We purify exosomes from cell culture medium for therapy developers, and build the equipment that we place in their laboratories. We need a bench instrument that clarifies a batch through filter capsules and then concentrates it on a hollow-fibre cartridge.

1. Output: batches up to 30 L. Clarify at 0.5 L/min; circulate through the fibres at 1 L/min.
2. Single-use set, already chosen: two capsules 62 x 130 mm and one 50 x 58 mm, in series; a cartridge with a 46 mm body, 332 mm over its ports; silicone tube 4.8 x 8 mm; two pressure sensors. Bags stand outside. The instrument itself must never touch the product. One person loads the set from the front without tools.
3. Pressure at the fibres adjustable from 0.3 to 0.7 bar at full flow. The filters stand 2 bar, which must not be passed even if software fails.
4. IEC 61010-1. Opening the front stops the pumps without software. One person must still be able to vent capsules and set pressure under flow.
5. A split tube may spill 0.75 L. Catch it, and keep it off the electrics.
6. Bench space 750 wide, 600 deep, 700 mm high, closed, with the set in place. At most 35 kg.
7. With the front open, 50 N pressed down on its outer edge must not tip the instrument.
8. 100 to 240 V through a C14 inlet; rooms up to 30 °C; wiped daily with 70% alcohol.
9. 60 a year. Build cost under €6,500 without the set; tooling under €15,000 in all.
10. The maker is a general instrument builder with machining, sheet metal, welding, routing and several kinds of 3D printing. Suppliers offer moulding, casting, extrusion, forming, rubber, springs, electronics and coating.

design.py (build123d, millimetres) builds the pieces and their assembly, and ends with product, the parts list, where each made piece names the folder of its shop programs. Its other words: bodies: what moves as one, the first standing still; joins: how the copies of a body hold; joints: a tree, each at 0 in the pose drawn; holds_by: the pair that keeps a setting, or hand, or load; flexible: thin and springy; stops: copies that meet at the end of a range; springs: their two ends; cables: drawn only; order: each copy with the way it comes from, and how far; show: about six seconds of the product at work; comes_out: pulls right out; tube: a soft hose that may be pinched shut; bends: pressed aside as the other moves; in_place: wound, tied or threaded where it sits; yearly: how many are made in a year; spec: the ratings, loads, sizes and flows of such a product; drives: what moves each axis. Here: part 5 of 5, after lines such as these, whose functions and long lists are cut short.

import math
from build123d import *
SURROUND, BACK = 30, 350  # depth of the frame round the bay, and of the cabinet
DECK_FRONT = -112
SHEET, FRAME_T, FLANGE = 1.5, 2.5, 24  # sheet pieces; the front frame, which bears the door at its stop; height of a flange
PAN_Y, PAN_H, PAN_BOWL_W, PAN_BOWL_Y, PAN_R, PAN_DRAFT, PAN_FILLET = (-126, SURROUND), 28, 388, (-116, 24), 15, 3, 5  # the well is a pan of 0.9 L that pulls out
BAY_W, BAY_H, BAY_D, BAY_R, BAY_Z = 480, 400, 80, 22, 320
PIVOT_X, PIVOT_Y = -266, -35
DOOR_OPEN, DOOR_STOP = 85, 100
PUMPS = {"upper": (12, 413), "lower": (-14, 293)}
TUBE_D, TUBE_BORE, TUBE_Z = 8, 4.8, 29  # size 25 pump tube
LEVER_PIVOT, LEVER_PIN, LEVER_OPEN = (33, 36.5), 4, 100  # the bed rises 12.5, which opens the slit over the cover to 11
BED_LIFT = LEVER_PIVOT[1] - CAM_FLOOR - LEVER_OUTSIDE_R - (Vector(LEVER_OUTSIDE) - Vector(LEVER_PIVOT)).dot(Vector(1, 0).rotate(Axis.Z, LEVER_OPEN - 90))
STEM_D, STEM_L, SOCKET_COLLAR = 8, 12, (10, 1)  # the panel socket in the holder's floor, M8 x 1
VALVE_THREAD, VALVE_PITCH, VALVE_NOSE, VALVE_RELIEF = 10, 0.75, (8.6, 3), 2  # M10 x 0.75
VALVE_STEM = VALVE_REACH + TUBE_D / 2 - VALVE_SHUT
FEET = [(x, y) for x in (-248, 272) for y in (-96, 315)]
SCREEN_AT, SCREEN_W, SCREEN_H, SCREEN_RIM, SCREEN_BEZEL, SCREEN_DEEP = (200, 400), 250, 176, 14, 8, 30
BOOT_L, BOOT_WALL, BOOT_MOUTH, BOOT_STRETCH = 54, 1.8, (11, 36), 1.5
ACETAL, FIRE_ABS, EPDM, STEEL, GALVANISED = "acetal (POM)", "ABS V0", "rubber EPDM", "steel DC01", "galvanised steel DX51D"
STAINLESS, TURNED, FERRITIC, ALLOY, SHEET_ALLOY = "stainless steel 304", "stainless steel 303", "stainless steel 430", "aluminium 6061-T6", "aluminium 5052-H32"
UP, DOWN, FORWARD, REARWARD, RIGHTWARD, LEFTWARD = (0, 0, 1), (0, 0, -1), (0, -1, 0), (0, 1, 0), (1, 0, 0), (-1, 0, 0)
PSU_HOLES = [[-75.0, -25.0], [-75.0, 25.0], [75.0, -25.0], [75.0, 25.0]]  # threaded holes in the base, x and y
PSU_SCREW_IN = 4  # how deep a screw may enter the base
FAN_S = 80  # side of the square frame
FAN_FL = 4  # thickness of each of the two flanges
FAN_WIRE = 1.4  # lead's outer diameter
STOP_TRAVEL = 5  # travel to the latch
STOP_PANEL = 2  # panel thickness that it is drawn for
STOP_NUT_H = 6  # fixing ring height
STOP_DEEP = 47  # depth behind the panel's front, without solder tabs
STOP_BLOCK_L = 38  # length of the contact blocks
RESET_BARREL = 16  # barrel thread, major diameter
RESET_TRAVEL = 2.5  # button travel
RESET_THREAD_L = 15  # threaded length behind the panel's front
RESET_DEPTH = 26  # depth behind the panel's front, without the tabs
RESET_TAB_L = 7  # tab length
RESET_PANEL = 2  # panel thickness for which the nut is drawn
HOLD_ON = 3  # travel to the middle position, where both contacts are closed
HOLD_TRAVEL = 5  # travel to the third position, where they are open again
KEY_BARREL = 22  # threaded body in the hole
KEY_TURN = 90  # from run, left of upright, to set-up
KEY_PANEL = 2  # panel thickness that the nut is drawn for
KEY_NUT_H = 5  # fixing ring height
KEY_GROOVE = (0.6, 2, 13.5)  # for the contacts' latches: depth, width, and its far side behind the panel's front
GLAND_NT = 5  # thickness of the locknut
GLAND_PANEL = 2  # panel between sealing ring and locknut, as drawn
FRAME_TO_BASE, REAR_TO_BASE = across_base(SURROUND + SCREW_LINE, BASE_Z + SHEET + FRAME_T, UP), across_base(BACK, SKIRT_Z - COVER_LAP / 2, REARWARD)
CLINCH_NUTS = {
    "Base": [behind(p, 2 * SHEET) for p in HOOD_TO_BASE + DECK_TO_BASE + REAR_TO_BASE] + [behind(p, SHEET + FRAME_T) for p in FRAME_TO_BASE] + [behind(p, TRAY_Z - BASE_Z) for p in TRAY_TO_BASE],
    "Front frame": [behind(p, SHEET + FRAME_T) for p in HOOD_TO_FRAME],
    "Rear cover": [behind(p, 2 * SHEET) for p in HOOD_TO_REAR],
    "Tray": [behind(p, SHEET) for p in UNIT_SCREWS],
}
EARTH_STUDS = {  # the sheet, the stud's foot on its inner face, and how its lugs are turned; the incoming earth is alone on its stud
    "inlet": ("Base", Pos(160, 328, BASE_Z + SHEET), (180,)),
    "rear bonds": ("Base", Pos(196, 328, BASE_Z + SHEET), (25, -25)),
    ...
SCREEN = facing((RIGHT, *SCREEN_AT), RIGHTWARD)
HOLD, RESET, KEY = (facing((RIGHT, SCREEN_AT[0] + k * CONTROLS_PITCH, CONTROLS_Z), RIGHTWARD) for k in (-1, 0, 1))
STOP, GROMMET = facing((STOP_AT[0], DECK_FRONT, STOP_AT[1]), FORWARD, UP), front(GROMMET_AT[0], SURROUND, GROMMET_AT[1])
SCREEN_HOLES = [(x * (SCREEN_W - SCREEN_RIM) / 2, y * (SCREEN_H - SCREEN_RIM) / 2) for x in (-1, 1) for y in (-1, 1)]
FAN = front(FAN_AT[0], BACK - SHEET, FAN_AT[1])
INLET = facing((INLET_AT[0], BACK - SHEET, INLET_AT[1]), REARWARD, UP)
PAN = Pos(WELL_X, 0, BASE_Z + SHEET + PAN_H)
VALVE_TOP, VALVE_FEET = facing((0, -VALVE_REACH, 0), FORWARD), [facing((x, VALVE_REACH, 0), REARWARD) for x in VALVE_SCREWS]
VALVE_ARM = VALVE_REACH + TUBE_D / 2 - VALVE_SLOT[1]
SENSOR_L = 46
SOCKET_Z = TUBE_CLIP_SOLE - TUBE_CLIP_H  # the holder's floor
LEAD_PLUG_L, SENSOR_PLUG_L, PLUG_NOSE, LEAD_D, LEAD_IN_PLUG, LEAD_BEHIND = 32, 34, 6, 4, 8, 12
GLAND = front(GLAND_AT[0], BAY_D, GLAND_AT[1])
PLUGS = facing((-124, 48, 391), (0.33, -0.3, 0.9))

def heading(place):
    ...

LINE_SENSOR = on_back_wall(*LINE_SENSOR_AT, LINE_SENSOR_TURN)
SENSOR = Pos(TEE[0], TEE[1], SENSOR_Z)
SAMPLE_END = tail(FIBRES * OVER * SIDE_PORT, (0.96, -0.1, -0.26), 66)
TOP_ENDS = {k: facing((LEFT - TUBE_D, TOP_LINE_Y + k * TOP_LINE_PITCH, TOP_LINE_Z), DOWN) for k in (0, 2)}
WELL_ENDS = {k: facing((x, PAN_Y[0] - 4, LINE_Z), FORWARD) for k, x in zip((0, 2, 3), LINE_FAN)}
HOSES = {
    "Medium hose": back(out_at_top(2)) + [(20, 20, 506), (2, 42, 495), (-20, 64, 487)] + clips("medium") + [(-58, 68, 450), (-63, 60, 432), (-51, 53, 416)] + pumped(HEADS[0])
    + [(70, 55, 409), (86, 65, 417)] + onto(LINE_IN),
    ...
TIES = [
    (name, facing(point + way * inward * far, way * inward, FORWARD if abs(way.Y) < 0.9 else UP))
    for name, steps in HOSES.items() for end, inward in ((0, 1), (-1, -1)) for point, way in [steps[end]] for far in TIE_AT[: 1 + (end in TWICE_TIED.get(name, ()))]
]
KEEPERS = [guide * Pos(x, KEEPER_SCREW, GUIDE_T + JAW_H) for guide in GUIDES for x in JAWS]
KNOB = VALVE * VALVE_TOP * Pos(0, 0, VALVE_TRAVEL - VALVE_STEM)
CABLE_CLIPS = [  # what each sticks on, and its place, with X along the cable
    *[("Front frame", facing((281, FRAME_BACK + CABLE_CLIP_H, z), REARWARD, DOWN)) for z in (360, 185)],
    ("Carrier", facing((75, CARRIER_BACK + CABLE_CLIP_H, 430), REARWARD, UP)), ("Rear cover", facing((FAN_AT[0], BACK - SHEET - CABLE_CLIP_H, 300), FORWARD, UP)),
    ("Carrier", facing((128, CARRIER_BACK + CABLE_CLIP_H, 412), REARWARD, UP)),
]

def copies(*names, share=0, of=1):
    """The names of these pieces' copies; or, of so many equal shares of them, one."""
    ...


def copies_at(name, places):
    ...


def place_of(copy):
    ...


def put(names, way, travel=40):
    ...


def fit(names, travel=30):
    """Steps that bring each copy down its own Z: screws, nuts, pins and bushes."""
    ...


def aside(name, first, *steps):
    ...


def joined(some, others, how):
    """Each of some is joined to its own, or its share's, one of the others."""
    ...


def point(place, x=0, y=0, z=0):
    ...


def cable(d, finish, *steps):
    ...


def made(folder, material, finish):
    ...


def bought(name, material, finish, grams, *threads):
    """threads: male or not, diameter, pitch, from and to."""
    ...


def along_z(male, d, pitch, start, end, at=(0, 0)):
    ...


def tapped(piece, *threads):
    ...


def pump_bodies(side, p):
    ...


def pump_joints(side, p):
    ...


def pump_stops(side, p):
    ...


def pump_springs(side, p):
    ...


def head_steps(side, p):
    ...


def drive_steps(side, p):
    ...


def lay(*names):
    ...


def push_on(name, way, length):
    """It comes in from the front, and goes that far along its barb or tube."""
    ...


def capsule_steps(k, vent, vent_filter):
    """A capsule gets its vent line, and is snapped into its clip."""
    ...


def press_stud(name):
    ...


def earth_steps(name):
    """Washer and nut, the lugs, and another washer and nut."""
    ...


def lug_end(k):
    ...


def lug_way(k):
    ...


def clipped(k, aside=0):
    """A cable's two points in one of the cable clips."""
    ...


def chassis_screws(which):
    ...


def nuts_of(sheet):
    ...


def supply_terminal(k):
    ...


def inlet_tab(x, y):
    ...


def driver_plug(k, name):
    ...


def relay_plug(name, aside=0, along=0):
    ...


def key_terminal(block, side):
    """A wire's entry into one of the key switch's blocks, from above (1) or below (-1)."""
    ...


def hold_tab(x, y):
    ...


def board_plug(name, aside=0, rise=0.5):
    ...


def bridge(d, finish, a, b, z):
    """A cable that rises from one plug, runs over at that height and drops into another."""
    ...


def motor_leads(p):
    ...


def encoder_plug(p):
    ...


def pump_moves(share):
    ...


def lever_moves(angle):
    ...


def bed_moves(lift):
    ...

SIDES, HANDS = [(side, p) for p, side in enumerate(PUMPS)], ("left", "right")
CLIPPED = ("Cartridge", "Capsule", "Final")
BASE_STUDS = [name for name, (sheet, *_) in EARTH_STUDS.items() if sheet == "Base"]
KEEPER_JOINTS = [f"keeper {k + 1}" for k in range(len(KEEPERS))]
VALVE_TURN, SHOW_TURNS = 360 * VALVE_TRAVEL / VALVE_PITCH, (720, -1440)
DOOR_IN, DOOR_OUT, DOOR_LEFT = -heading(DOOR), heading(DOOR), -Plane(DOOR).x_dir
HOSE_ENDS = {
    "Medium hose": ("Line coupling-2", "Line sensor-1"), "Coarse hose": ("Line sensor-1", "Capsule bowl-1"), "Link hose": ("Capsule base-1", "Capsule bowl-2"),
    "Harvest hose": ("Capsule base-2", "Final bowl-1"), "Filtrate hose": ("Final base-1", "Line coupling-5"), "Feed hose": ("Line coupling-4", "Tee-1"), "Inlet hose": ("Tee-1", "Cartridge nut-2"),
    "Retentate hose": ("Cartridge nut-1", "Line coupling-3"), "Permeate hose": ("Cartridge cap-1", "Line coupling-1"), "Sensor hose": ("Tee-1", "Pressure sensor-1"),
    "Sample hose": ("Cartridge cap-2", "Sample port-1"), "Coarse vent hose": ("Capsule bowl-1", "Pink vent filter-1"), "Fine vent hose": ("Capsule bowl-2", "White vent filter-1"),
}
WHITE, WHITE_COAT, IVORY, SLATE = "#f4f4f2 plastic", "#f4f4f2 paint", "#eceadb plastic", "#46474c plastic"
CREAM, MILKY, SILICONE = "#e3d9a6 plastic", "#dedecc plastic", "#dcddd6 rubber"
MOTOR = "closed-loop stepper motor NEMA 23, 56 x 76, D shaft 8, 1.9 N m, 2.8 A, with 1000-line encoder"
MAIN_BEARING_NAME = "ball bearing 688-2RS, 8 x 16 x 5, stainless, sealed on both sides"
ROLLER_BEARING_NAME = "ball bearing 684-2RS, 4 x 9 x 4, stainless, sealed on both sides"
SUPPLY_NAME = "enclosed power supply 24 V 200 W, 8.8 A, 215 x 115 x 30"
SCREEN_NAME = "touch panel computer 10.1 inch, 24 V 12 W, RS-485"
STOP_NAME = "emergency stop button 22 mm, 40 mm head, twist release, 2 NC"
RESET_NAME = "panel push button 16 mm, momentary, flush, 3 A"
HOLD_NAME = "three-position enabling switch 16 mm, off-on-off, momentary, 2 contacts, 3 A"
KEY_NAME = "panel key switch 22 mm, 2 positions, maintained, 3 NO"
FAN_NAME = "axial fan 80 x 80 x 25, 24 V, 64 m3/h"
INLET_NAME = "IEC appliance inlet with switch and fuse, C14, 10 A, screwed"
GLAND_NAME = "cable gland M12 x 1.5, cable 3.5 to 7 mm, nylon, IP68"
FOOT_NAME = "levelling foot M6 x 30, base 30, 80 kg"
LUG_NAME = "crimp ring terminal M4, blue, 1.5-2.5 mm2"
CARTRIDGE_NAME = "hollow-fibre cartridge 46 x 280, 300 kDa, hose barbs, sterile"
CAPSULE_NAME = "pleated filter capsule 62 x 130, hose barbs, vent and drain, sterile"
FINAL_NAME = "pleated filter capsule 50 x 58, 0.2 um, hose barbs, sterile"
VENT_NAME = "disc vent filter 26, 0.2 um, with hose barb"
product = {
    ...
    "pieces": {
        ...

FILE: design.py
        "Final clip": made("final_clip", ACETAL, WHITE),
        "Filter rest": made("filter_rest", ACETAL, WHITE),
        "Tube guide": made("tube_guide", ACETAL, WHITE),
        "Guide keeper": made("guide_keeper", ACETAL, WHITE),
        "Valve body": tapped(made("valve_body", ACETAL, WHITE), (False, VALVE_THREAD, VALVE_PITCH, point(VALVE_TOP), point(VALVE_TOP, z=-VALVE_ARM))),
        "Valve screw": tapped(made("valve_screw", ACETAL, WHITE), along_z(True, VALVE_THREAD, VALVE_PITCH, VALVE_NOSE[1], VALVE_STEM - VALVE_RELIEF)),
        "Tube clip": made("tube_clip", "PA12", WHITE),
        "Wall clip": made("wall_clip", "PA12", WHITE),
        "Branch clip": made("branch_clip", "PA12", WHITE),
        "Sensor holder": made("sensor_holder", "PA12", WHITE),
        "Magnet collar": made("magnet_collar", ACETAL, WHITE),
        "Hinge block": made("hinge_block", ALLOY, "aluminium"),
        "Hinge arm": made("hinge_arm", STAINLESS, "#5e584c steel"),
        "Hinge pin": made("hinge_pin", TURNED, "stainless steel"),
        "Door frame": made("door_frame", "ABS", WHITE),
        "Hinge stile": made("hinge_stile", ALLOY, WHITE_COAT),
        "Pane": made("pane", "PC", "clear"),
        "Long seal": made("long_seal", EPDM, "#77787a rubber"),
        "Short seal": made("short_seal", EPDM, "#77787a rubber"),
        "Handle": made("handle", STAINLESS, "stainless steel"),
        "Strike": made("strike", FERRITIC, "stainless steel"),
        "Head gasket": made("head_gasket", "foam", "white rubber"),
        "Head housing": made("head_housing", "PPSU", IVORY),
        "Head cover": made("head_cover", "PPSU", IVORY),
        "Tube bed": made("tube_bed", "PPSU", IVORY),
        "Left lever": made("left_lever", ACETAL, SLATE),
        "Right lever": made("right_lever", ACETAL, SLATE),
        "Lever pin": made("lever_pin", TURNED, "stainless steel"),
        "Retainer": made("retainer", ACETAL, "#2b2c2f plastic"),
        "Retainer spring": made("retainer_spring", STAINLESS, "stainless steel"),
        "Badge": made("badge", "acrylic", "black plastic"),
        "Type plate": made("type_plate", "acrylic", "black plastic"),
        "Rotor shaft": made("rotor_shaft", TURNED, "blackened steel"),
        "Rotor plate": made("rotor_plate", STAINLESS, "stainless steel"),
        "Roller": made("roller", TURNED, "stainless steel"),
        "Roller pin": made("roller_pin", TURNED, "stainless steel"),
        "Bed spring": made("bed_spring", STAINLESS, "stainless steel"),
        "Motor mount": made("motor_mount", ALLOY, "aluminium"),
        "Coupling": made("coupling", TURNED, "stainless steel"),
        "Control board": made("control_board", "FR4", "green"),
        "Main inner ring": bought(MAIN_BEARING_NAME, "stainless steel 440C", "blackened steel", 1.2),
        "Main outer ring": bought(MAIN_BEARING_NAME, "stainless steel 440C", "blackened steel", 2.7),
        "Roller inner ring": bought(ROLLER_BEARING_NAME, "stainless steel 440C", "stainless steel", 0.3),
        "Roller outer ring": bought(ROLLER_BEARING_NAME, "stainless steel 440C", "stainless steel", 0.7),
        **{name: {"bought": size, "finish": "stainless steel"} for name, size in {
            "Earth stud": "STUD M4x16", "Earth nut": "ISO4032 M4", "Fan nut": "ISO4032 M4", "Foot nut": "CLINCH M6", "Clinch nut": "CLINCH M4", "Board standoff": "STANDOFF M3x8",
            "Chassis screw": "ISO7380 M4x8", "Unit screw": "ISO7380 M4x8", "Supply screw": "ISO7380 M4x5", "Screen screw": "ISO7380 M4x6", "Tray screw": "ISO7380 M4x16", "Fan screw": "ISO7380 M4x10",
            "Frame screw": "ISO7380 M4x12", "Carrier screw": "ISO7380 M4x16", "Board screw": "ISO7380 M3x6", "Arm screw": "ISO4762 M5x12", "Handle screw": "ISO4762 M5x20", "Motor screw": "ISO4762 M4x45",
            "Set screw": "ISO4026 M4x4", "Surround screw": "TAPPING 4.2x19", "Stile screw": "TAPPING 4.2x25", "Clip screw": "TAPPING 3.5x16",
            "Inlet nut": "CLINCH M3", "Inlet screw": "ISO10642 M3x8", "Sensor nut": "ISO4035 M8x1",
        }.items()},
        **{name: {"bought": size, "finish": "blackened steel"} for name, size in {
            "Head screw": "ISO4762 M4x60", "Magnet screw": "ISO10642 M5x25", "Guide screw": "TAPPING 2.9x13", "Seal screw": "TAPPING 2.2x6.5", "Wall screw": "TAPPING 2.2x6.5",
        }.items()},
        **{name: bought(f"grooved pin {size}, half-length taper grooves, stainless, ISO 8745", TURNED, "stainless steel", grams) for name, size, grams in (
            ("Arm dowel", "5 x 16", 2.4), ("Lever stop", "3 x 20", 1.1), ("Cover dowel", "3 x 12", 0.7), ("Door stop pin", "6 x 20", 4.4),
        )},
        "Magnet insert": {"bought": "INSERT M5x8"},
        "Keeper insert": {"bought": "INSERT M2x4"},
        "Keeper washer": {"bought": "light wave spring washer 4 x 6, three turns of 0.15, 15 N/mm, free height 1.5, 12 N at 0.7", "material": "stainless spring steel 301", "finish": "stainless steel", "flexible": True},
        "Keeper screw": bought("shoulder screw DIN 923 M2 x 3, stainless, blackened", TURNED, "blackened steel", 0.4, along_z(True, 2, 0.4, 0, -3.2)),
        "Retainer screw": bought("low-head shoulder screw 4 x 6, M3 x 7, stainless, blackened", TURNED, "blackened steel", 1.4, along_z(True, 3, 0.5, 0, -7)),
        "Guide post": bought("linear shaft 4 h6 x 65, stainless, hardened and ground", "stainless steel 440C", "ground steel", 6.3),
        "Door magnet": {"bought": "MAGNET 10x5"},
        "Door label": bought("self-adhesive label 36 x 100, laminated polyester, printed: do not lean on the open door", "polyester", "yellow plastic", 1),
        "Tray spacer": bought("aluminium round spacer M4 x 10, plain, outside 8", ALLOY, "aluminium", 1),
        "Shaft seal": bought("rotary shaft seal 16 x 30 x 7, type A, nbr", "rubber", "black rubber", 7.8),
        "Door bush": bought("flanged plain bush 8 x 10 x 10, flange 15, plastic", "filled pa6 with solid lubricant", "dark grey plastic", 0.55),
        "Pot magnet": bought("ferrite pot magnet 32 x 8, countersunk M5, black", "steel", "black paint", 30),
        "Motor caps": bought(MOTOR, "die-cast aluminium", "aluminium", 106),
        "Motor stator": bought(MOTOR, "laminated steel", "black paint", 935),
        "Motor shaft": bought(MOTOR, TURNED, "ground steel", 9.4),
        "Motor leads": bought(MOTOR, "copper wire in pvc", "red plastic", 0.4),
        "Motor encoder": bought(MOTOR, "pbt", "black plastic", 40),
        "Stepper driver": bought("closed-loop stepper driver 24 to 50 V, 4.2 A peak, step and direction", "aluminium", "black paint", 230),
        "Safety relay": bought("safety relay 24 V, two channels, manual reset, 2 NO 6 A and 1 NC, screw feet", "pa6", "yellow plastic", 190),
        "Power supply": bought(SUPPLY_NAME, "aluminium", "aluminium", 660, *[along_z(False, 4, 0.7, 0, PSU_SCREW_IN, at) for at in PSU_HOLES]),
        "Terminal cover": bought(SUPPLY_NAME, "pc", "clear", 2.6),
        "Touch computer": bought(SCREEN_NAME, "aluminium", "light grey paint", 1000, *[along_z(False, 4, 0.7, 0, 6, at) for at in SCREEN_HOLES]),
        "Touch glass": bought(SCREEN_NAME, "glass", "#10141c plastic", 75),

        "Stop body": bought(STOP_NAME, "pa6", "yellow plastic", 14, along_z(True, 22, 1.5, -13, -0.5)),
        "Stop head": bought(STOP_NAME, "pa6", "red plastic", 14),
        "Stop nut": bought(STOP_NAME, "pa6", "grey plastic", 4, along_z(False, 22, 1.5, -STOP_PANEL - STOP_NUT_H, -STOP_PANEL)),
        "Stop contacts": bought(STOP_NAME, "pa6", "grey plastic", 28),
        "Reset body": bought(RESET_NAME, STAINLESS, "stainless steel", 13.7, along_z(True, 16, 1, 0, -15)),
        "Reset button": bought(RESET_NAME, STAINLESS, "stainless steel", 2.3),
        "Reset nut": bought(RESET_NAME, "nickel brass", "nickel", 2.4, along_z(False, 16, 1, -RESET_PANEL, -RESET_PANEL - 3)),
        "Hold body": bought(HOLD_NAME, "pa6", "black plastic", 7, along_z(True, RESET_BARREL, 1, 0, -RESET_THREAD_L)),
        "Hold button": bought(HOLD_NAME, "pa6", "yellow plastic", 1.5),
        "Hold nut": bought(HOLD_NAME, "nickel brass", "nickel", 2.4, along_z(False, RESET_BARREL, 1, -RESET_PANEL, -RESET_PANEL - 3)),
        "Key head": bought(KEY_NAME, "pa6", "black plastic", 12, along_z(True, KEY_BARREL, 1.5, -SHEET, KEY_GROOVE[1] - KEY_GROOVE[2])),
        "Key lock": bought(KEY_NAME, "zinc alloy", "chrome", 24),
        "Key nut": bought(KEY_NAME, "pa6", "grey plastic", 2.5, along_z(False, KEY_BARREL, 1.5, -KEY_PANEL, -KEY_PANEL - KEY_NUT_H)),
        "Key contacts": bought(KEY_NAME, "pa6", "grey plastic", 42),
        "Fan frame": bought(FAN_NAME, "pbt, glass-filled", "black plastic", 43.5),
        "Fan rotor": bought(FAN_NAME, "pbt, glass-filled", "dark grey plastic", 30),
        "Fan leads": bought(FAN_NAME, "copper wire in pvc", "red plastic", 0.2),
        "Mains inlet": bought(INLET_NAME, "pa6", "black plastic", 27),
        "Mains rocker": bought(INLET_NAME, "pc", "red plastic", 1.5),
        "Inlet boot": bought("insulating rubber boot for an IEC inlet with switch", "rubber", "black rubber", 17),
        "Grommet": {**bought("rubber grommet for an 8 mm hole, 8 x 5, 2.5 mm panel", "rubber", "black rubber", 0.4), "flexible": True},
        **{f"{name} cord": {"bought": f"silicone cord 2.5, 60 Shore A, cut to {length}", "material": "silicone", "finish": "white rubber"} for name, length in (("Cartridge", 88), ("Capsule", 116), ("Final", 90))},
        "Sensor socket": bought("panel socket for a single-use sensor, 4 pins, sealed, M8 x 1", "pbt", "black plastic", 2, along_z(True, STEM_D, 1, SOCKET_Z, SOCKET_Z - STEM_L)),
        "Gland body": bought(GLAND_NAME, "pa6", "light grey plastic", 2, along_z(True, 12, 1.5, 1, -7)),
        "Gland seal": bought(GLAND_NAME, "rubber", "black rubber", 0.6),
        "Gland dome nut": bought(GLAND_NAME, "pa6", "light grey plastic", 1.3),
        "Gland locknut": bought(GLAND_NAME, "pa6", "light grey plastic", 1, along_z(False, 12, 1.5, -GLAND_PANEL, -GLAND_PANEL - GLAND_NT)),
        "Panel lead": bought("shielded sensor cable 4 mm, 4 cores, with sleeve", "TPU", "#8a8a84 plastic", 4),
        "Lead plug": bought("push-pull cable plug, 4 pins", "nickel brass", "#6f706c steel", 10),
        "Reed switch": bought("reed switch 6 x 25, NO, 24 V 0.5 A", "abs", "white plastic", 2),
        "Foot stud": bought(FOOT_NAME, "zinc steel", "zinc steel", 11, along_z(True, 6, 1, 0, 30)),
        "Foot base": bought(FOOT_NAME, "pa6", "black plastic", 3.4),
        "Earth washer": bought("toothed lock washer DIN 6797 A, M4", STAINLESS, "stainless steel", 0.1),
        "Earth lug": bought(LUG_NAME, "copper, tinned", "tin", 0.7),
        "Earth lug sleeve": bought(LUG_NAME, "pvc", "blue plastic", 0.1),
        "Cable clip": bought("self-adhesive cable clip for 5 mm, nylon", "pa6", WHITE, 0.6),
        "Cartridge tube": bought(CARTRIDGE_NAME, "polysulfone", "#ecebe6 plastic", 88),
        "Cartridge cap": bought(CARTRIDGE_NAME, "polysulfone", CREAM, 30),
        "Cartridge nut": bought(CARTRIDGE_NAME, "polysulfone", CREAM, 24),
        "Fibre bundle": bought(CARTRIDGE_NAME, "polyethersulfone", WHITE, 45),
        "Capsule bowl": bought(CAPSULE_NAME, "PP", MILKY, 46),
        "Capsule base": bought(CAPSULE_NAME, "PP", MILKY, 25),
        "Capsule element": bought(CAPSULE_NAME, "PP", WHITE, 45),
        "Final bowl": bought(FINAL_NAME, "PP", "#e2dcd2 plastic", 15),
        "Final base": bought(FINAL_NAME, "PP", "#e0d2ca plastic", 14),
        "Final element": bought(FINAL_NAME, "PP", WHITE, 10),
        "Pink vent filter": bought(VENT_NAME, "PP", "#d3a0ac plastic", 3),
        "White vent filter": bought(VENT_NAME, "PP", WHITE, 3),
        "Sample port": bought("Luer sample port with hose barb and cap", "PP", "#8478c4 plastic", 1.5),
        "Line sensor": bought("single-use flow-through pressure sensor, 0 to 4 bar, 5 V bridge of 3 kohm, hose barbs 4.8, plug of 4 pins", "polysulfone", MILKY, 2),
        "Pressure sensor": bought("single-use pressure sensor, 0 to 4 bar, 5 V bridge of 3 kohm, hose barb", "polysulfone", "#b5ab58 plastic", 8),
        "Sensor plug": bought("sensor's cable socket, 4 pins", "pvc", "#c4c4c4 plastic", 4),
        "Tee": bought("barbed tee 4.8", "PP", MILKY, 1.5),
        "Pinch clamp": bought("ratchet pinch clamp for tube of 8", "PP", WHITE, 1.5),
        "Line coupling": bought("valved quick coupling with hose barb 4.8, shut when parted", "polysulfone", MILKY, 4),
        "Hose tie": bought("cable tie 2.5, cut short", "pa6", WHITE, 0.1),
        **{name: {"bought": f"silicone tube 4.8 x 8, {name.lower()}", "material": "silicone", "finish": SILICONE, "tube": TUBE_D} for name in HOSES},
    },
    "bodies": {
        "frame": ["Base-1"],
        "door": copies("Door frame", "Hinge stile", "Stile screw", "Pane", "Long seal", "Short seal", "Seal screw", "Handle", "Handle screw", "Strike", "Door magnet", "Door label", "Door bush", "Door stop pin"),
        "pan": ["Well-1"],
        "valve": ["Valve screw-1"],
        **{name: [keeper] for name, keeper in zip(KEEPER_JOINTS, copies("Guide keeper"))},
        "stop": ["Stop head-1"],
        "reset": ["Reset button-1"],
        "hold": ["Hold button-1"],
        "key": ["Key lock-1"],
        **{name: members for side in SIDES for name, members in pump_bodies(*side).items()},
    },
    # The set screws and the screws of the motors, the hinge arms and the keepers go in with thread locker; the sensor's holder and the back wall's clips are bedded in silicone.
    "joins": [
        *[[nut, f"{sheet}-1", "press"] for sheet in CLINCH_NUTS for nut in nuts_of(sheet)],
        *joined(copies("Foot nut", "Inlet nut"), ["Base-1"], "press"),
        *joined(copies("Earth stud"), [f"{sheet}-1" for sheet, *_ in EARTH_STUDS.values()], "press"),
        *joined(copies("Board standoff"), ["Tray-1"], "press"),
        *joined(copies("Magnet insert"), ["Surround-1"], "press"),
        *joined(copies("Keeper insert"), copies("Tube guide"), "press"),
        *joined(copies("Liner", "Reed switch"), ["Surround-1"], "glue"),
        *joined(copies("Tube clip"), ["Liner-1"], "glue"),
        *joined(copies("Cable clip"), [f"{piece}-1" for piece, _ in CABLE_CLIPS], "glue"),
        *joined(copies("Pane", "Long seal", "Short seal", "Strike", "Door magnet", "Door label"), ["Door frame-1"], "glue"),
        *joined(copies("Door bush", "Door stop pin"), ["Hinge stile-1"], "press"),
        *joined(copies("Hinge pin"), copies("Hinge arm"), "press"),
        *joined(copies("Arm dowel"), copies("Hinge block"), "press"),
        *joined(copies("Shaft seal"), copies("Motor mount"), "press"),
        *joined(copies("Rotor plate"), copies("Rotor shaft"), "press"),
        *joined(copies("Main inner ring"), copies("Rotor shaft"), "press"),
        *joined(copies("Main outer ring"), ["Head housing-1", "Head cover-1", "Head housing-2", "Head cover-2"], "press"),
        *joined(copies("Roller outer ring"), copies("Roller"), "press"),
        *[join for end in (0, 1) for join in joined(copies("Roller pin"), copies("Rotor plate")[end::2], "press")],
        *[join for name in ("Lever pin", "Lever stop", "Cover dowel") for join in joined(copies(name), copies("Head housing"), "press")],
        *joined(copies("Guide post"), copies("Tube bed"), "press"),
        *joined(copies("Badge"), copies("Tube bed"), "glue"),
        *joined(copies("Type plate"), copies("Head cover"), "glue"),
        ["Touch glass-1", "Touch computer-1", "glue"], ["Key contacts-1", "Key head-1", "snap"],
        ["Inlet boot-1", "Mains inlet-1", "press"], ["Grommet-1", "Front frame-1", "snap"],
        ["Panel lead-1", "Gland seal-1", "clamp"], ["Lead plug-1", "Panel lead-1", "crimp"],
        ["Sensor plug-1", "Lead plug-1", "press"],  # a push-pull plug, which latches and is parted by hand
        *[join for name in CLIPPED for join in joined(copies(f"{name} cord"), copies(f"{name} clip"), "press")],
        *joined(copies("Cartridge clip"), ["Cartridge tube-1"], "snap"),
        *joined(copies("Capsule clip"), copies("Capsule bowl"), "snap"),
        ["Final clip-1", "Final base-1", "snap"], ["Sensor holder-1", "Line sensor-1", "snap"],
        *[[f"{name}-1", end, "press"] for name, ends in HOSE_ENDS.items() for end in ends],  # stretched over a barb
        *[[tie, f"{name}-1", "clamp"] for tie, (name, _) in zip(copies("Hose tie"), TIES)],
        *joined(copies("Pinch clamp"), copies("Coarse vent hose", "Fine vent hose", "Sample hose"), "clamp"),  # open, they slide along the tube with a light grip
    ],
    "joints": [
        # The two magnets hold the door shut; open, it stays where it is put.
        {"name": "door", "type": "hinge", "on": "frame", "moves": "door", "at": [PIVOT_X, PIVOT_Y, BAY_Z], "axis": UP, "range": [DOOR_OPEN - DOOR_STOP, DOOR_OPEN]},
        *[joint for side in SIDES for joint in pump_joints(*side)],
        *[{"name": name, "type": "hinge", "on": "frame", "moves": name, "at": point(place), "axis": FORWARD, "holds_by": pair}
          for name, place, *pair in zip(KEEPER_JOINTS, KEEPERS, copies("Keeper washer"), copies("Guide keeper"))],
        {"name": "retentate valve", "type": "screw", "on": "frame", "moves": "valve", "at": point(KNOB), "axis": REARWARD, "pitch": VALVE_PITCH, "range": [VALVE_TURN - 360 * VALVE_STEM / VALVE_PITCH, VALVE_TURN], "comes_out": True},
        {"name": "pan", "type": "slide", "on": "frame", "moves": "pan", "at": point(PAN, z=-PAN_H), "axis": FORWARD, "range": [0, SURROUND - DECK_FRONT], "comes_out": True},
        {"name": "stop button", "type": "slide", "on": "frame", "moves": "stop", "at": point(STOP), "axis": REARWARD, "range": [0, STOP_TRAVEL]},  # it latches, and a twist frees it
        {"name": "reset button", "type": "slide", "on": "frame", "moves": "reset", "at": point(RESET), "axis": LEFTWARD, "range": [0, RESET_TRAVEL]},
        {"name": "enabling switch", "type": "slide", "on": "frame", "moves": "hold", "at": point(HOLD), "axis": LEFTWARD, "range": [0, HOLD_TRAVEL]},
        {"name": "key switch", "type": "hinge", "on": "frame", "moves": "key", "at": point(KEY), "axis": LEFTWARD, "range": [0, KEY_TURN]},
    ],
    "stops": [
        {"joint": "door", "at": DOOR_OPEN, "between": ["Strike-1", "Magnet collar-1"]},
        *[{"joint": "door", "at": DOOR_OPEN - DOOR_STOP, "between": [f"Door stop pin-{k}", f"Hinge arm-{k}"]} for k in (1, 2)],
        *[stop for side in SIDES for stop in pump_stops(*side)],
        {"joint": "retentate valve", "at": VALVE_TURN, "between": ["Valve screw-1", "Valve body-1"]},
        {"joint": "pan", "at": 0, "between": ["Well-1", "Front frame-1"]},
    ],
    "bends": [[seal, "Liner-1"] for seal in copies("Long seal", "Short seal")],
    "springs": [spring for side in SIDES for spring in pump_springs(*side)],
    # Direct drive. Half of the 1.9 N m holding torque is there at 300 rpm, a third at 600; a turn moves 1.7 mL, so 0.5 and 1 L a minute.
    "drives": [
        {"joint": "upper pump", "by": ["Motor stator-1", "Motor shaft-1"], "rated": 0.95, "peak": 1.9, "speed": 1800, "brake": False},
        {"joint": "lower pump", "by": ["Motor stator-2", "Motor shaft-2"], "rated": 0.63, "peak": 1.9, "speed": 3600, "brake": False},
    ],
    # Mains, 115 or 230 V, 2 A: inlet, its fuse (T 3.15 A) and two-pole switch, supply. All of it sits on the base; the rear cover comes off with only its earth and the fan's lead, both on a loop.
    # Earth: from the inlet to a stud on the base that holds nothing else (IEC 61010-1); from a second stud to the supply's case and the rear cover; from a third to the hood and the front frame.
    # 24 V, 8.8 A, from the supply: through the safety relay's two contacts to the two drivers (4.2 A peak each), and past the relay to the control board (1 A),
    #   which hands it on to the touch computer (0.5 A) and the fan (0.1 A). 5 V, 0.5 A, from the board's regulator: controller, two pressure bridges, limit relay, drivers' inputs.
    # Each motor: four cores from its driver; its encoder: six cores to the same driver; step, direction, enable and alarm: six cores from the board. The pumps need no brake.
    # Each of the relay's two channels runs through one contact of the stop button, one of the board's limit relay and one reed switch: each cuts both drivers, while logging goes on.
    #   The reset button pulls the relay in again; the board reads its third contact. Tubes are loaded with the rotors at rest.
    # Set-up: across each reed switch lie one contact of the key switch and one of the enabling switch, in series. With the key turned and the switch held half down, the pumps run
    #   with the door open, for venting the capsules and trimming the retentate valve; let go or squeezed, it stops them. The stop button and the pressure limit still act.
    #   The key's third contact tells the board, which logs it, slows the upper pump to 60 rpm for priming, and won't go on with a batch until the key is turned back.
    # The flow-through sensor after the upper pump plugs into a socket in its holder; the lead of the one after the lower pump passes the bay's back wall in a gland. Both go to the board.
    #   The board slows a pump from 0.8 bar, and stops it at 1.2 bar (a blinded filter) or when the pressure falls away (a split tube).
    #   Without the firmware, its limit relay drops over 1.5 bar, and when either sensor is missing or has a broken lead: 0 bar reads 0.5 V, and only 0.25 to 1.8 V holds the relay in.
    "cables": [
        *[cable(2.5, finish, (inlet_tab(7 * side, -15.5), FORWARD), (point(INLET, 8 * side, -2.5, -45), RIGHTWARD), (inlet_tab(4 * side, 10.5), REARWARD)) for finish, side in (("brown", -1), ("blue", 1))],
        *[cable(2.5, finish, (inlet_tab(4 * side, 17.5), FORWARD), (point(INLET, 2 * side, 14, -BOOT_L), FORWARD), ((40, supply_terminal(k)[1], 58 + 4 * side), LEFTWARD), (supply_terminal(k), LEFTWARD))
          for finish, side, k in (("brown", -1, 8), ("blue", 1, 7))],
        cable(2.5, "green", (inlet_tab(0, -11.5), FORWARD), (point(INLET, 0, -11.5, -BOOT_L), FORWARD), ((80, 272, 82), RIGHTWARD), ((112, 308, 56), (0.3, 0.7, -0.65)), (lug_end(0), RIGHTWARD)),
        cable(2.5, "green", (lug_end(1), lug_way(1)), ((228, 325, 62), (-0.2, -0.6, 0.77)), ((100, 256, 100), LEFTWARD), (supply_terminal(6), LEFTWARD)),
        cable(2.5, "green", (lug_end(2), lug_way(2)), ((246, 320, 62), (0.1, -0.1, 1)), ((240, 270, 190), UP), ((216, 300, 260), (-0.6, 0.8, 0)), (lug_end(3), DOWN)),
        cable(2.5, "green", (lug_end(4), REARWARD), ((288, 288, 68), (0.05, 0.4, 0.9)), (lug_end(6), UP)),
        cable(2.5, "green", (lug_end(5), FORWARD), ((288, 90, 68), (0, -0.9, 0.4)), (lug_end(7), LEFTWARD)),
        *[cable(3, finish, (supply_terminal(k), RIGHTWARD), ((22, y, 78), UP), ((40, y, 104), RIGHTWARD), (relay_plug("supply"), DOWN)) for finish, k, y in (("red", 1, 218), ("black", 4, 236))],
        *[cable(2.5, finish, (supply_terminal(k), RIGHTWARD), ((12, y, 85), UP), ((75, y, 125), RIGHTWARD), (board_plug("supply"), DOWN)) for finish, k, y in (("red", 0, 200), ("black", 3, 224))],
        bridge(5, "red", relay_plug("upper"), driver_plug(1, "supply"), 112),
        bridge(5, "red", relay_plug("lower"), driver_plug(0, "supply"), 140),
        bridge(3.5, "grey", relay_plug("board"), board_plug("stop"), 104),
        bridge(4.5, "yellow", relay_plug("limit"), board_plug("limit"), 125),
        bridge(4.5, "grey", board_plug("upper"), driver_plug(1, "signal"), 155),
        bridge(4.5, "grey", board_plug("lower"), driver_plug(0, "signal"), 185),
        cable(6, "black", (motor_leads(0), DOWN), ((40, 191, 315), DOWN), ((-25, 184, 195), (-0.7, 0, -0.7)), (driver_plug(1, "motor"), DOWN)),
        cable(6, "black", (motor_leads(1), DOWN), ((-115, 184, 205), (-0.95, 0, -0.3)), (driver_plug(0, "motor"), DOWN)),
        cable(4.5, "grey", (encoder_plug(0), DOWN), ((36, 212, 320), DOWN), ((-12, 204, 190), (-0.6, -0.1, -0.8)), (driver_plug(1, "encoder"), DOWN)),
        cable(4.5, "grey", (encoder_plug(1), DOWN), ((-105, 202, 205), (-0.93, -0.1, -0.35)), (driver_plug(0, "encoder"), DOWN)),
        cable(5, "yellow", (point(STOP, -5, -STOP_BLOCK_L / 2, 8 - STOP_DEEP), RIGHTWARD), (point(GROMMET, z=82), REARWARD), (point(GROMMET, z=-8), REARWARD), ((225, 135, 118), (-0.7, 0.65, 0.3)),
              ((105, 222, 135), (-0.95, 0.3, -0.1)), (relay_plug("stop"), DOWN)),
        cable(3.5, "grey", (point(RESET, 0, 0, -RESET_DEPTH - RESET_TAB_L), LEFTWARD), ((150, 220, 215), (-0.75, 0.15, -0.6)), (relay_plug("reset"), DOWN)),
        # Each of the set-up's two channels: from the relay's door terminal to the key switch, on to the enabling switch, and back to the door terminal
        *[cable(1.6, "yellow", (relay_plug("door", 2 * side, 4), UP), ((160, 262 + 2 * side, 190), (0.9, 0.4, 0.2)), (key_terminal(k, -1), UP)) for k, side in enumerate((-1, 1))],
        *[cable(1.6, "yellow", (key_terminal(k, 1), UP), ((240, 200, 288 + 2 * side), FORWARD), ((244, 134, 268 + 2 * side), (0.3, -0.8, -0.5)), (hold_tab(side, 1), RIGHTWARD)) for k, side in enumerate((-1, 1))],
        *[cable(1.6, "yellow", (hold_tab(side, -1), LEFTWARD), ((150, 190 + 2 * side, 225), (-0.75, 0.45, -0.5)), (relay_plug("door", 2 * side, -4), DOWN)) for side in (-1, 1)],
        *[cable(1.4, "grey", (board_plug("mode", 1.2 * side, 4), UP), ((225, 275, 255 + 45 * side), (0.6, 0.3, 0.6)), (key_terminal(2, side), (0, 0, -side))) for side in (-1, 1)],
        cable(5, "black", (board_plug("screen"), UP), ((225, 212, 290), UP), (point(SCREEN, 0, -50, -SCREEN_DEEP), RIGHTWARD)),
        *[cable(FAN_WIRE, finish, (board_plug("fan", x), UP), ((135 + x, 262, 270), (-0.7, 0.7, 0)), ((60 + x, 318, 150), (-0.95, 0.3, 0)), *clipped(3, -x), (point(FAN, x, -FAN_S / 2 - 12, FAN_WIRE / 2), UP)) for finish, x in (("red", -0.8), ("black", 0.8))],
        *[cable(1.1, "white", (point(place_of("Reed switch-1"), x), REARWARD), ((278 + x, 48, 392), DOWN), *clipped(0, 1.2 + x), ((291 + x, 40, 230), DOWN), *clipped(1, 1.2 + x),
                ((200 + x, 150 + x, 165), (-0.75, 0.65, 0)), (relay_plug("door", 1.5 + x), DOWN)) for x in (-0.6, 0.6)],
        *[cable(1.1, "white", (point(place_of("Reed switch-2"), x), REARWARD), ((277 + x, 48, 214), DOWN), *clipped(1, x - 1.2), ((197 + x, 147 + x, 165), (-0.75, 0.65, 0)),
                (relay_plug("door", x - 1.5), DOWN)) for x in (-0.6, 0.6)],
        cable(3, "grey", (board_plug("line"), UP), ((175, 125, 290), (-0.35, -0.15, 0.92)), *clipped(4), ((118, 118, 446), (-0.5, 0.3, 0.8)), (point(LINE_SENSOR, z=SOCKET_Z - STEM_L), FORWARD)),
        cable(4, "grey", (board_plug("sensor"), UP), ((120, 112, 300), (-0.35, -0.1, 0.93)), *clipped(2), ((0, 130, 490), LEFTWARD), (point(GLAND, z=-LEAD_BEHIND), FORWARD)),
        cable(2.5, "white", (point(PLUGS, z=-SENSOR_PLUG_L), tuple(-heading(PLUGS))), ((-152, 74, 300), DOWN), ((-134, 68, 250), (1, -0.2, 0)), ((-100, 61, 263), RIGHTWARD), (point(SENSOR, z=SENSOR_L), DOWN)),
    ],
    "order": [
        {"put": ["Base-1"]},
        *fit(nuts_of("Base") + copies("Foot nut", "Inlet nut"), 10), *[step for name in BASE_STUDS for step in press_stud(name)],
        *[step for k in range(len(FEET)) for step in put(copies("Foot stud", "Foot base", share=k, of=len(FEET)), DOWN)],
        *aside(
            "electrics", ["Tray-1"], fit(nuts_of("Tray")), put(copies("Board standoff"), DOWN), put(copies("Power supply", "Terminal cover"), UP), fit(copies("Supply screw")),
            fit(copies("Stepper driver", "Safety relay", "Control board")), fit(copies("Unit screw", "Board screw")),
        ),
        *fit(copies("Tray spacer")), *put(["@electrics"], UP, 100), *fit(copies("Tray screw")),
        *fit(copies("Mains inlet", "Mains rocker"), 50), *fit(copies("Inlet screw")), *put(["Inlet boot-1"], FORWARD, 35),
        *[step for name in BASE_STUDS for step in earth_steps(name)],
        *aside(
            "frame set", ["Front frame-1"], fit(nuts_of("Front frame"), 10), press_stud("frame"), earth_steps("frame"), fit(copies("Grommet")),
            put(copies("Hinge block", "Carrier post"), REARWARD), fit(copies("Frame screw")), fit(copies("Cable clip")[:2]),
        ),
        *put(["@frame set"], UP, 100), {"put": copies_at("Chassis screw", FRAME_TO_BASE), "path": [[0, 0, 130], [0, 350, 0]]},
        *aside("deck set", ["Deck-1"], fit(copies("Stop body", "Stop head")), put(["Stop nut-1"], REARWARD), put(["Stop contacts-1"], REARWARD)),
        *put(["@deck set"], FORWARD, 160), *chassis_screws("deck"), *put(["Well-1"], FORWARD, 160),
        *aside(
            "bay", ["Surround-1"], fit(copies("Magnet insert")), put(copies("Reed switch"), REARWARD), put(["Liner-1"], FORWARD, 100),
            fit(copies("Gland body", "Gland seal", "Gland dome nut"), 100), put(["Gland locknut-1"], REARWARD), fit(copies("Sensor holder"), 100), fit(copies("Sensor socket"), 100), fit(copies("Sensor nut")),
            *[fit(copies(name)) for name in ("Tube guide", "Keeper insert", "Guide screw", "Keeper washer", "Guide keeper", "Keeper screw", "Magnet collar", "Pot magnet", "Magnet screw", "Tube clip")],
            fit(copies("Wall clip", "Branch clip"), 100), fit(copies("Wall screw"), 100),
        ),
        *put(["@bay"], FORWARD, 120), {"put": copies("Surround screw"), "path": [[0, 130, 0], [0, 0, 500]]},
        *[step for side in SIDES for step in drive_steps(*side)],
        *aside("drives", ["Carrier-1"], *[put([f"@{side} {what}"], REARWARD, 60) for side in PUMPS for what in ("mount", "motor")], fit(copies("Motor screw"), 130), fit(["Cable clip-3", "Cable clip-5"])),
        *put(["@drives"], REARWARD, 100), *fit(copies("Carrier screw")),
        *put(copies("Cartridge clip", "Capsule clip", "Final clip", "Filter rest", "Valve body"), FORWARD, 90), *fit(copies("Clip screw")), *fit(copies("Valve screw"), 60),
        {"put": copies(*[f"{name} cord" for name in CLIPPED]), "in_place": "wound"},
        *[step for side in SIDES for step in head_steps(*side)],
        *[step for k in (1, 2) for step in aside(f"hinge {k}", [f"Hinge arm-{k}"], fit([f"Hinge pin-{k}"]))],
        *aside(
            "door set", ["Door frame-1"], put(["Hinge stile-1"], DOOR_LEFT), fit(copies("Stile screw"), 40), fit(copies("Door bush", "Door stop pin")),
            put(copies("Strike", "Door magnet", "Door label"), DOOR_IN), put(copies("Long seal"), DOOR_IN), put(copies("Short seal"), DOOR_IN), fit(copies("Seal screw")),
            put(copies("Pane", "Handle"), DOOR_OUT), fit(copies("Handle screw"), 60), put(["@hinge 1"], DOWN), put(["@hinge 2"], UP),
        ),
        *put(["@door set"], FORWARD, 140), *fit(copies("Arm dowel")), *fit(copies("Arm screw")),
        *aside(
            "hood set", ["Hood-1"], press_stud("hood"), earth_steps("hood"), fit(copies("Touch computer", "Touch glass"), 50), fit(copies("Screen screw")),
            fit(copies("Reset body", "Reset button"), 50), fit(copies("Hold body", "Hold button"), 50), fit(copies("Key head", "Key lock"), 50),
            put(copies("Reset nut", "Hold nut", "Key nut"), LEFTWARD, 50), put(["Key contacts-1"], LEFTWARD),
        ),
        *put(["@hood set"], REARWARD, 340), *chassis_screws("hood"),
        *aside(
            "rear set", ["Rear cover-1"], fit(nuts_of("Rear cover"), 10), fit(copies("Fan frame", "Fan rotor", "Fan leads")),
            *[put([nut], Vector(point(place_of(nut))) - Vector(point(FAN, z=FAN_FL)), 20) for nut in copies("Fan nut")], fit(copies("Fan screw")),
            press_stud("cover"), earth_steps("cover"), fit(["Cable clip-4"]),
        ),
        *put(["@rear set"], REARWARD, 60), *chassis_screws("rear"),
        *lay("Panel lead-1"), push_on("Lead plug-1", -heading(PLUGS), LEAD_IN_PLUG + 1), push_on("Sensor plug-1", -heading(PLUGS), 2 * PLUG_NOSE),
        *put(copies("Cartridge tube", "Cartridge cap", "Cartridge nut", "Fibre bundle"), FORWARD, 90), *put(copies("Final bowl", "Final base", "Final element"), FORWARD, 90),
        *capsule_steps(0, "Coarse vent hose", "Pink vent filter"), *capsule_steps(1, "Fine vent hose", "White vent filter"),
        *fit(copies("Line sensor"), 90), *lay(*copies("Filtrate hose", "Medium hose", "Coarse hose", "Link hose", "Harvest hose", "Inlet hose")), *put(["Tee-1"], RIGHTWARD, 15), *lay(*copies("Feed hose", "Retentate hose", "Permeate hose")),
        push_on("Sensor hose-1", UP, 13), push_on("Pressure sensor-1", UP, 13),
        push_on("Sample hose-1", RIGHTWARD, 13), push_on("Pinch clamp-3", heading(SAMPLE_END), 60), push_on("Sample port-1", heading(SAMPLE_END), 13),
        *fit(copies("Line coupling"), 13), {"put": copies("Hose tie"), "in_place": "tied"},
    ],
    "show": [
        {"move": lever_moves(LEVER_OPEN), "seconds": 0.6},
        {"move": bed_moves(round(BED_LIFT, 2)), "seconds": 0.4},
        {"move": bed_moves(0), "seconds": 0.4},
        {"move": {**lever_moves(0), **dict.fromkeys(KEEPER_JOINTS, 90), "key switch": KEY_TURN, "enabling switch": HOLD_ON}, "seconds": 0.6},
        {"move": {**pump_moves(0.5), "retentate valve": VALVE_TURN / 2}, "seconds": 1.5, "steady": True},  # set-up: the valve is trimmed under flow
        {"move": {"door": DOOR_OPEN}, "seconds": 1},
        {"move": {**pump_moves(1), "key switch": 0, "enabling switch": 0}, "seconds": 1.5, "steady": True},
        {"move": {"door": 0}, "seconds": 0.9},
    ],
    "spec": {
        "grams": 30000,
        "volts": 230, "watts": 200, "ip": 20,
        "mates": [["Motor mount-1", "NEMA 23"]],
        "flows": [
            {"of": "water", "bar": 1.5, "in": point(WELL_ENDS[2], z=20), "out": point(WELL_ENDS[0], z=20), "open": {"retentate valve": 0}, "shut": {"retentate valve": VALVE_TURN}, "bore": 2.5},
            {"of": "water", "bar": 1.5, "in": point(TOP_ENDS[2], z=20), "out": point(WELL_ENDS[3], z=20), "bore": 2.5},
        ],
    },
}
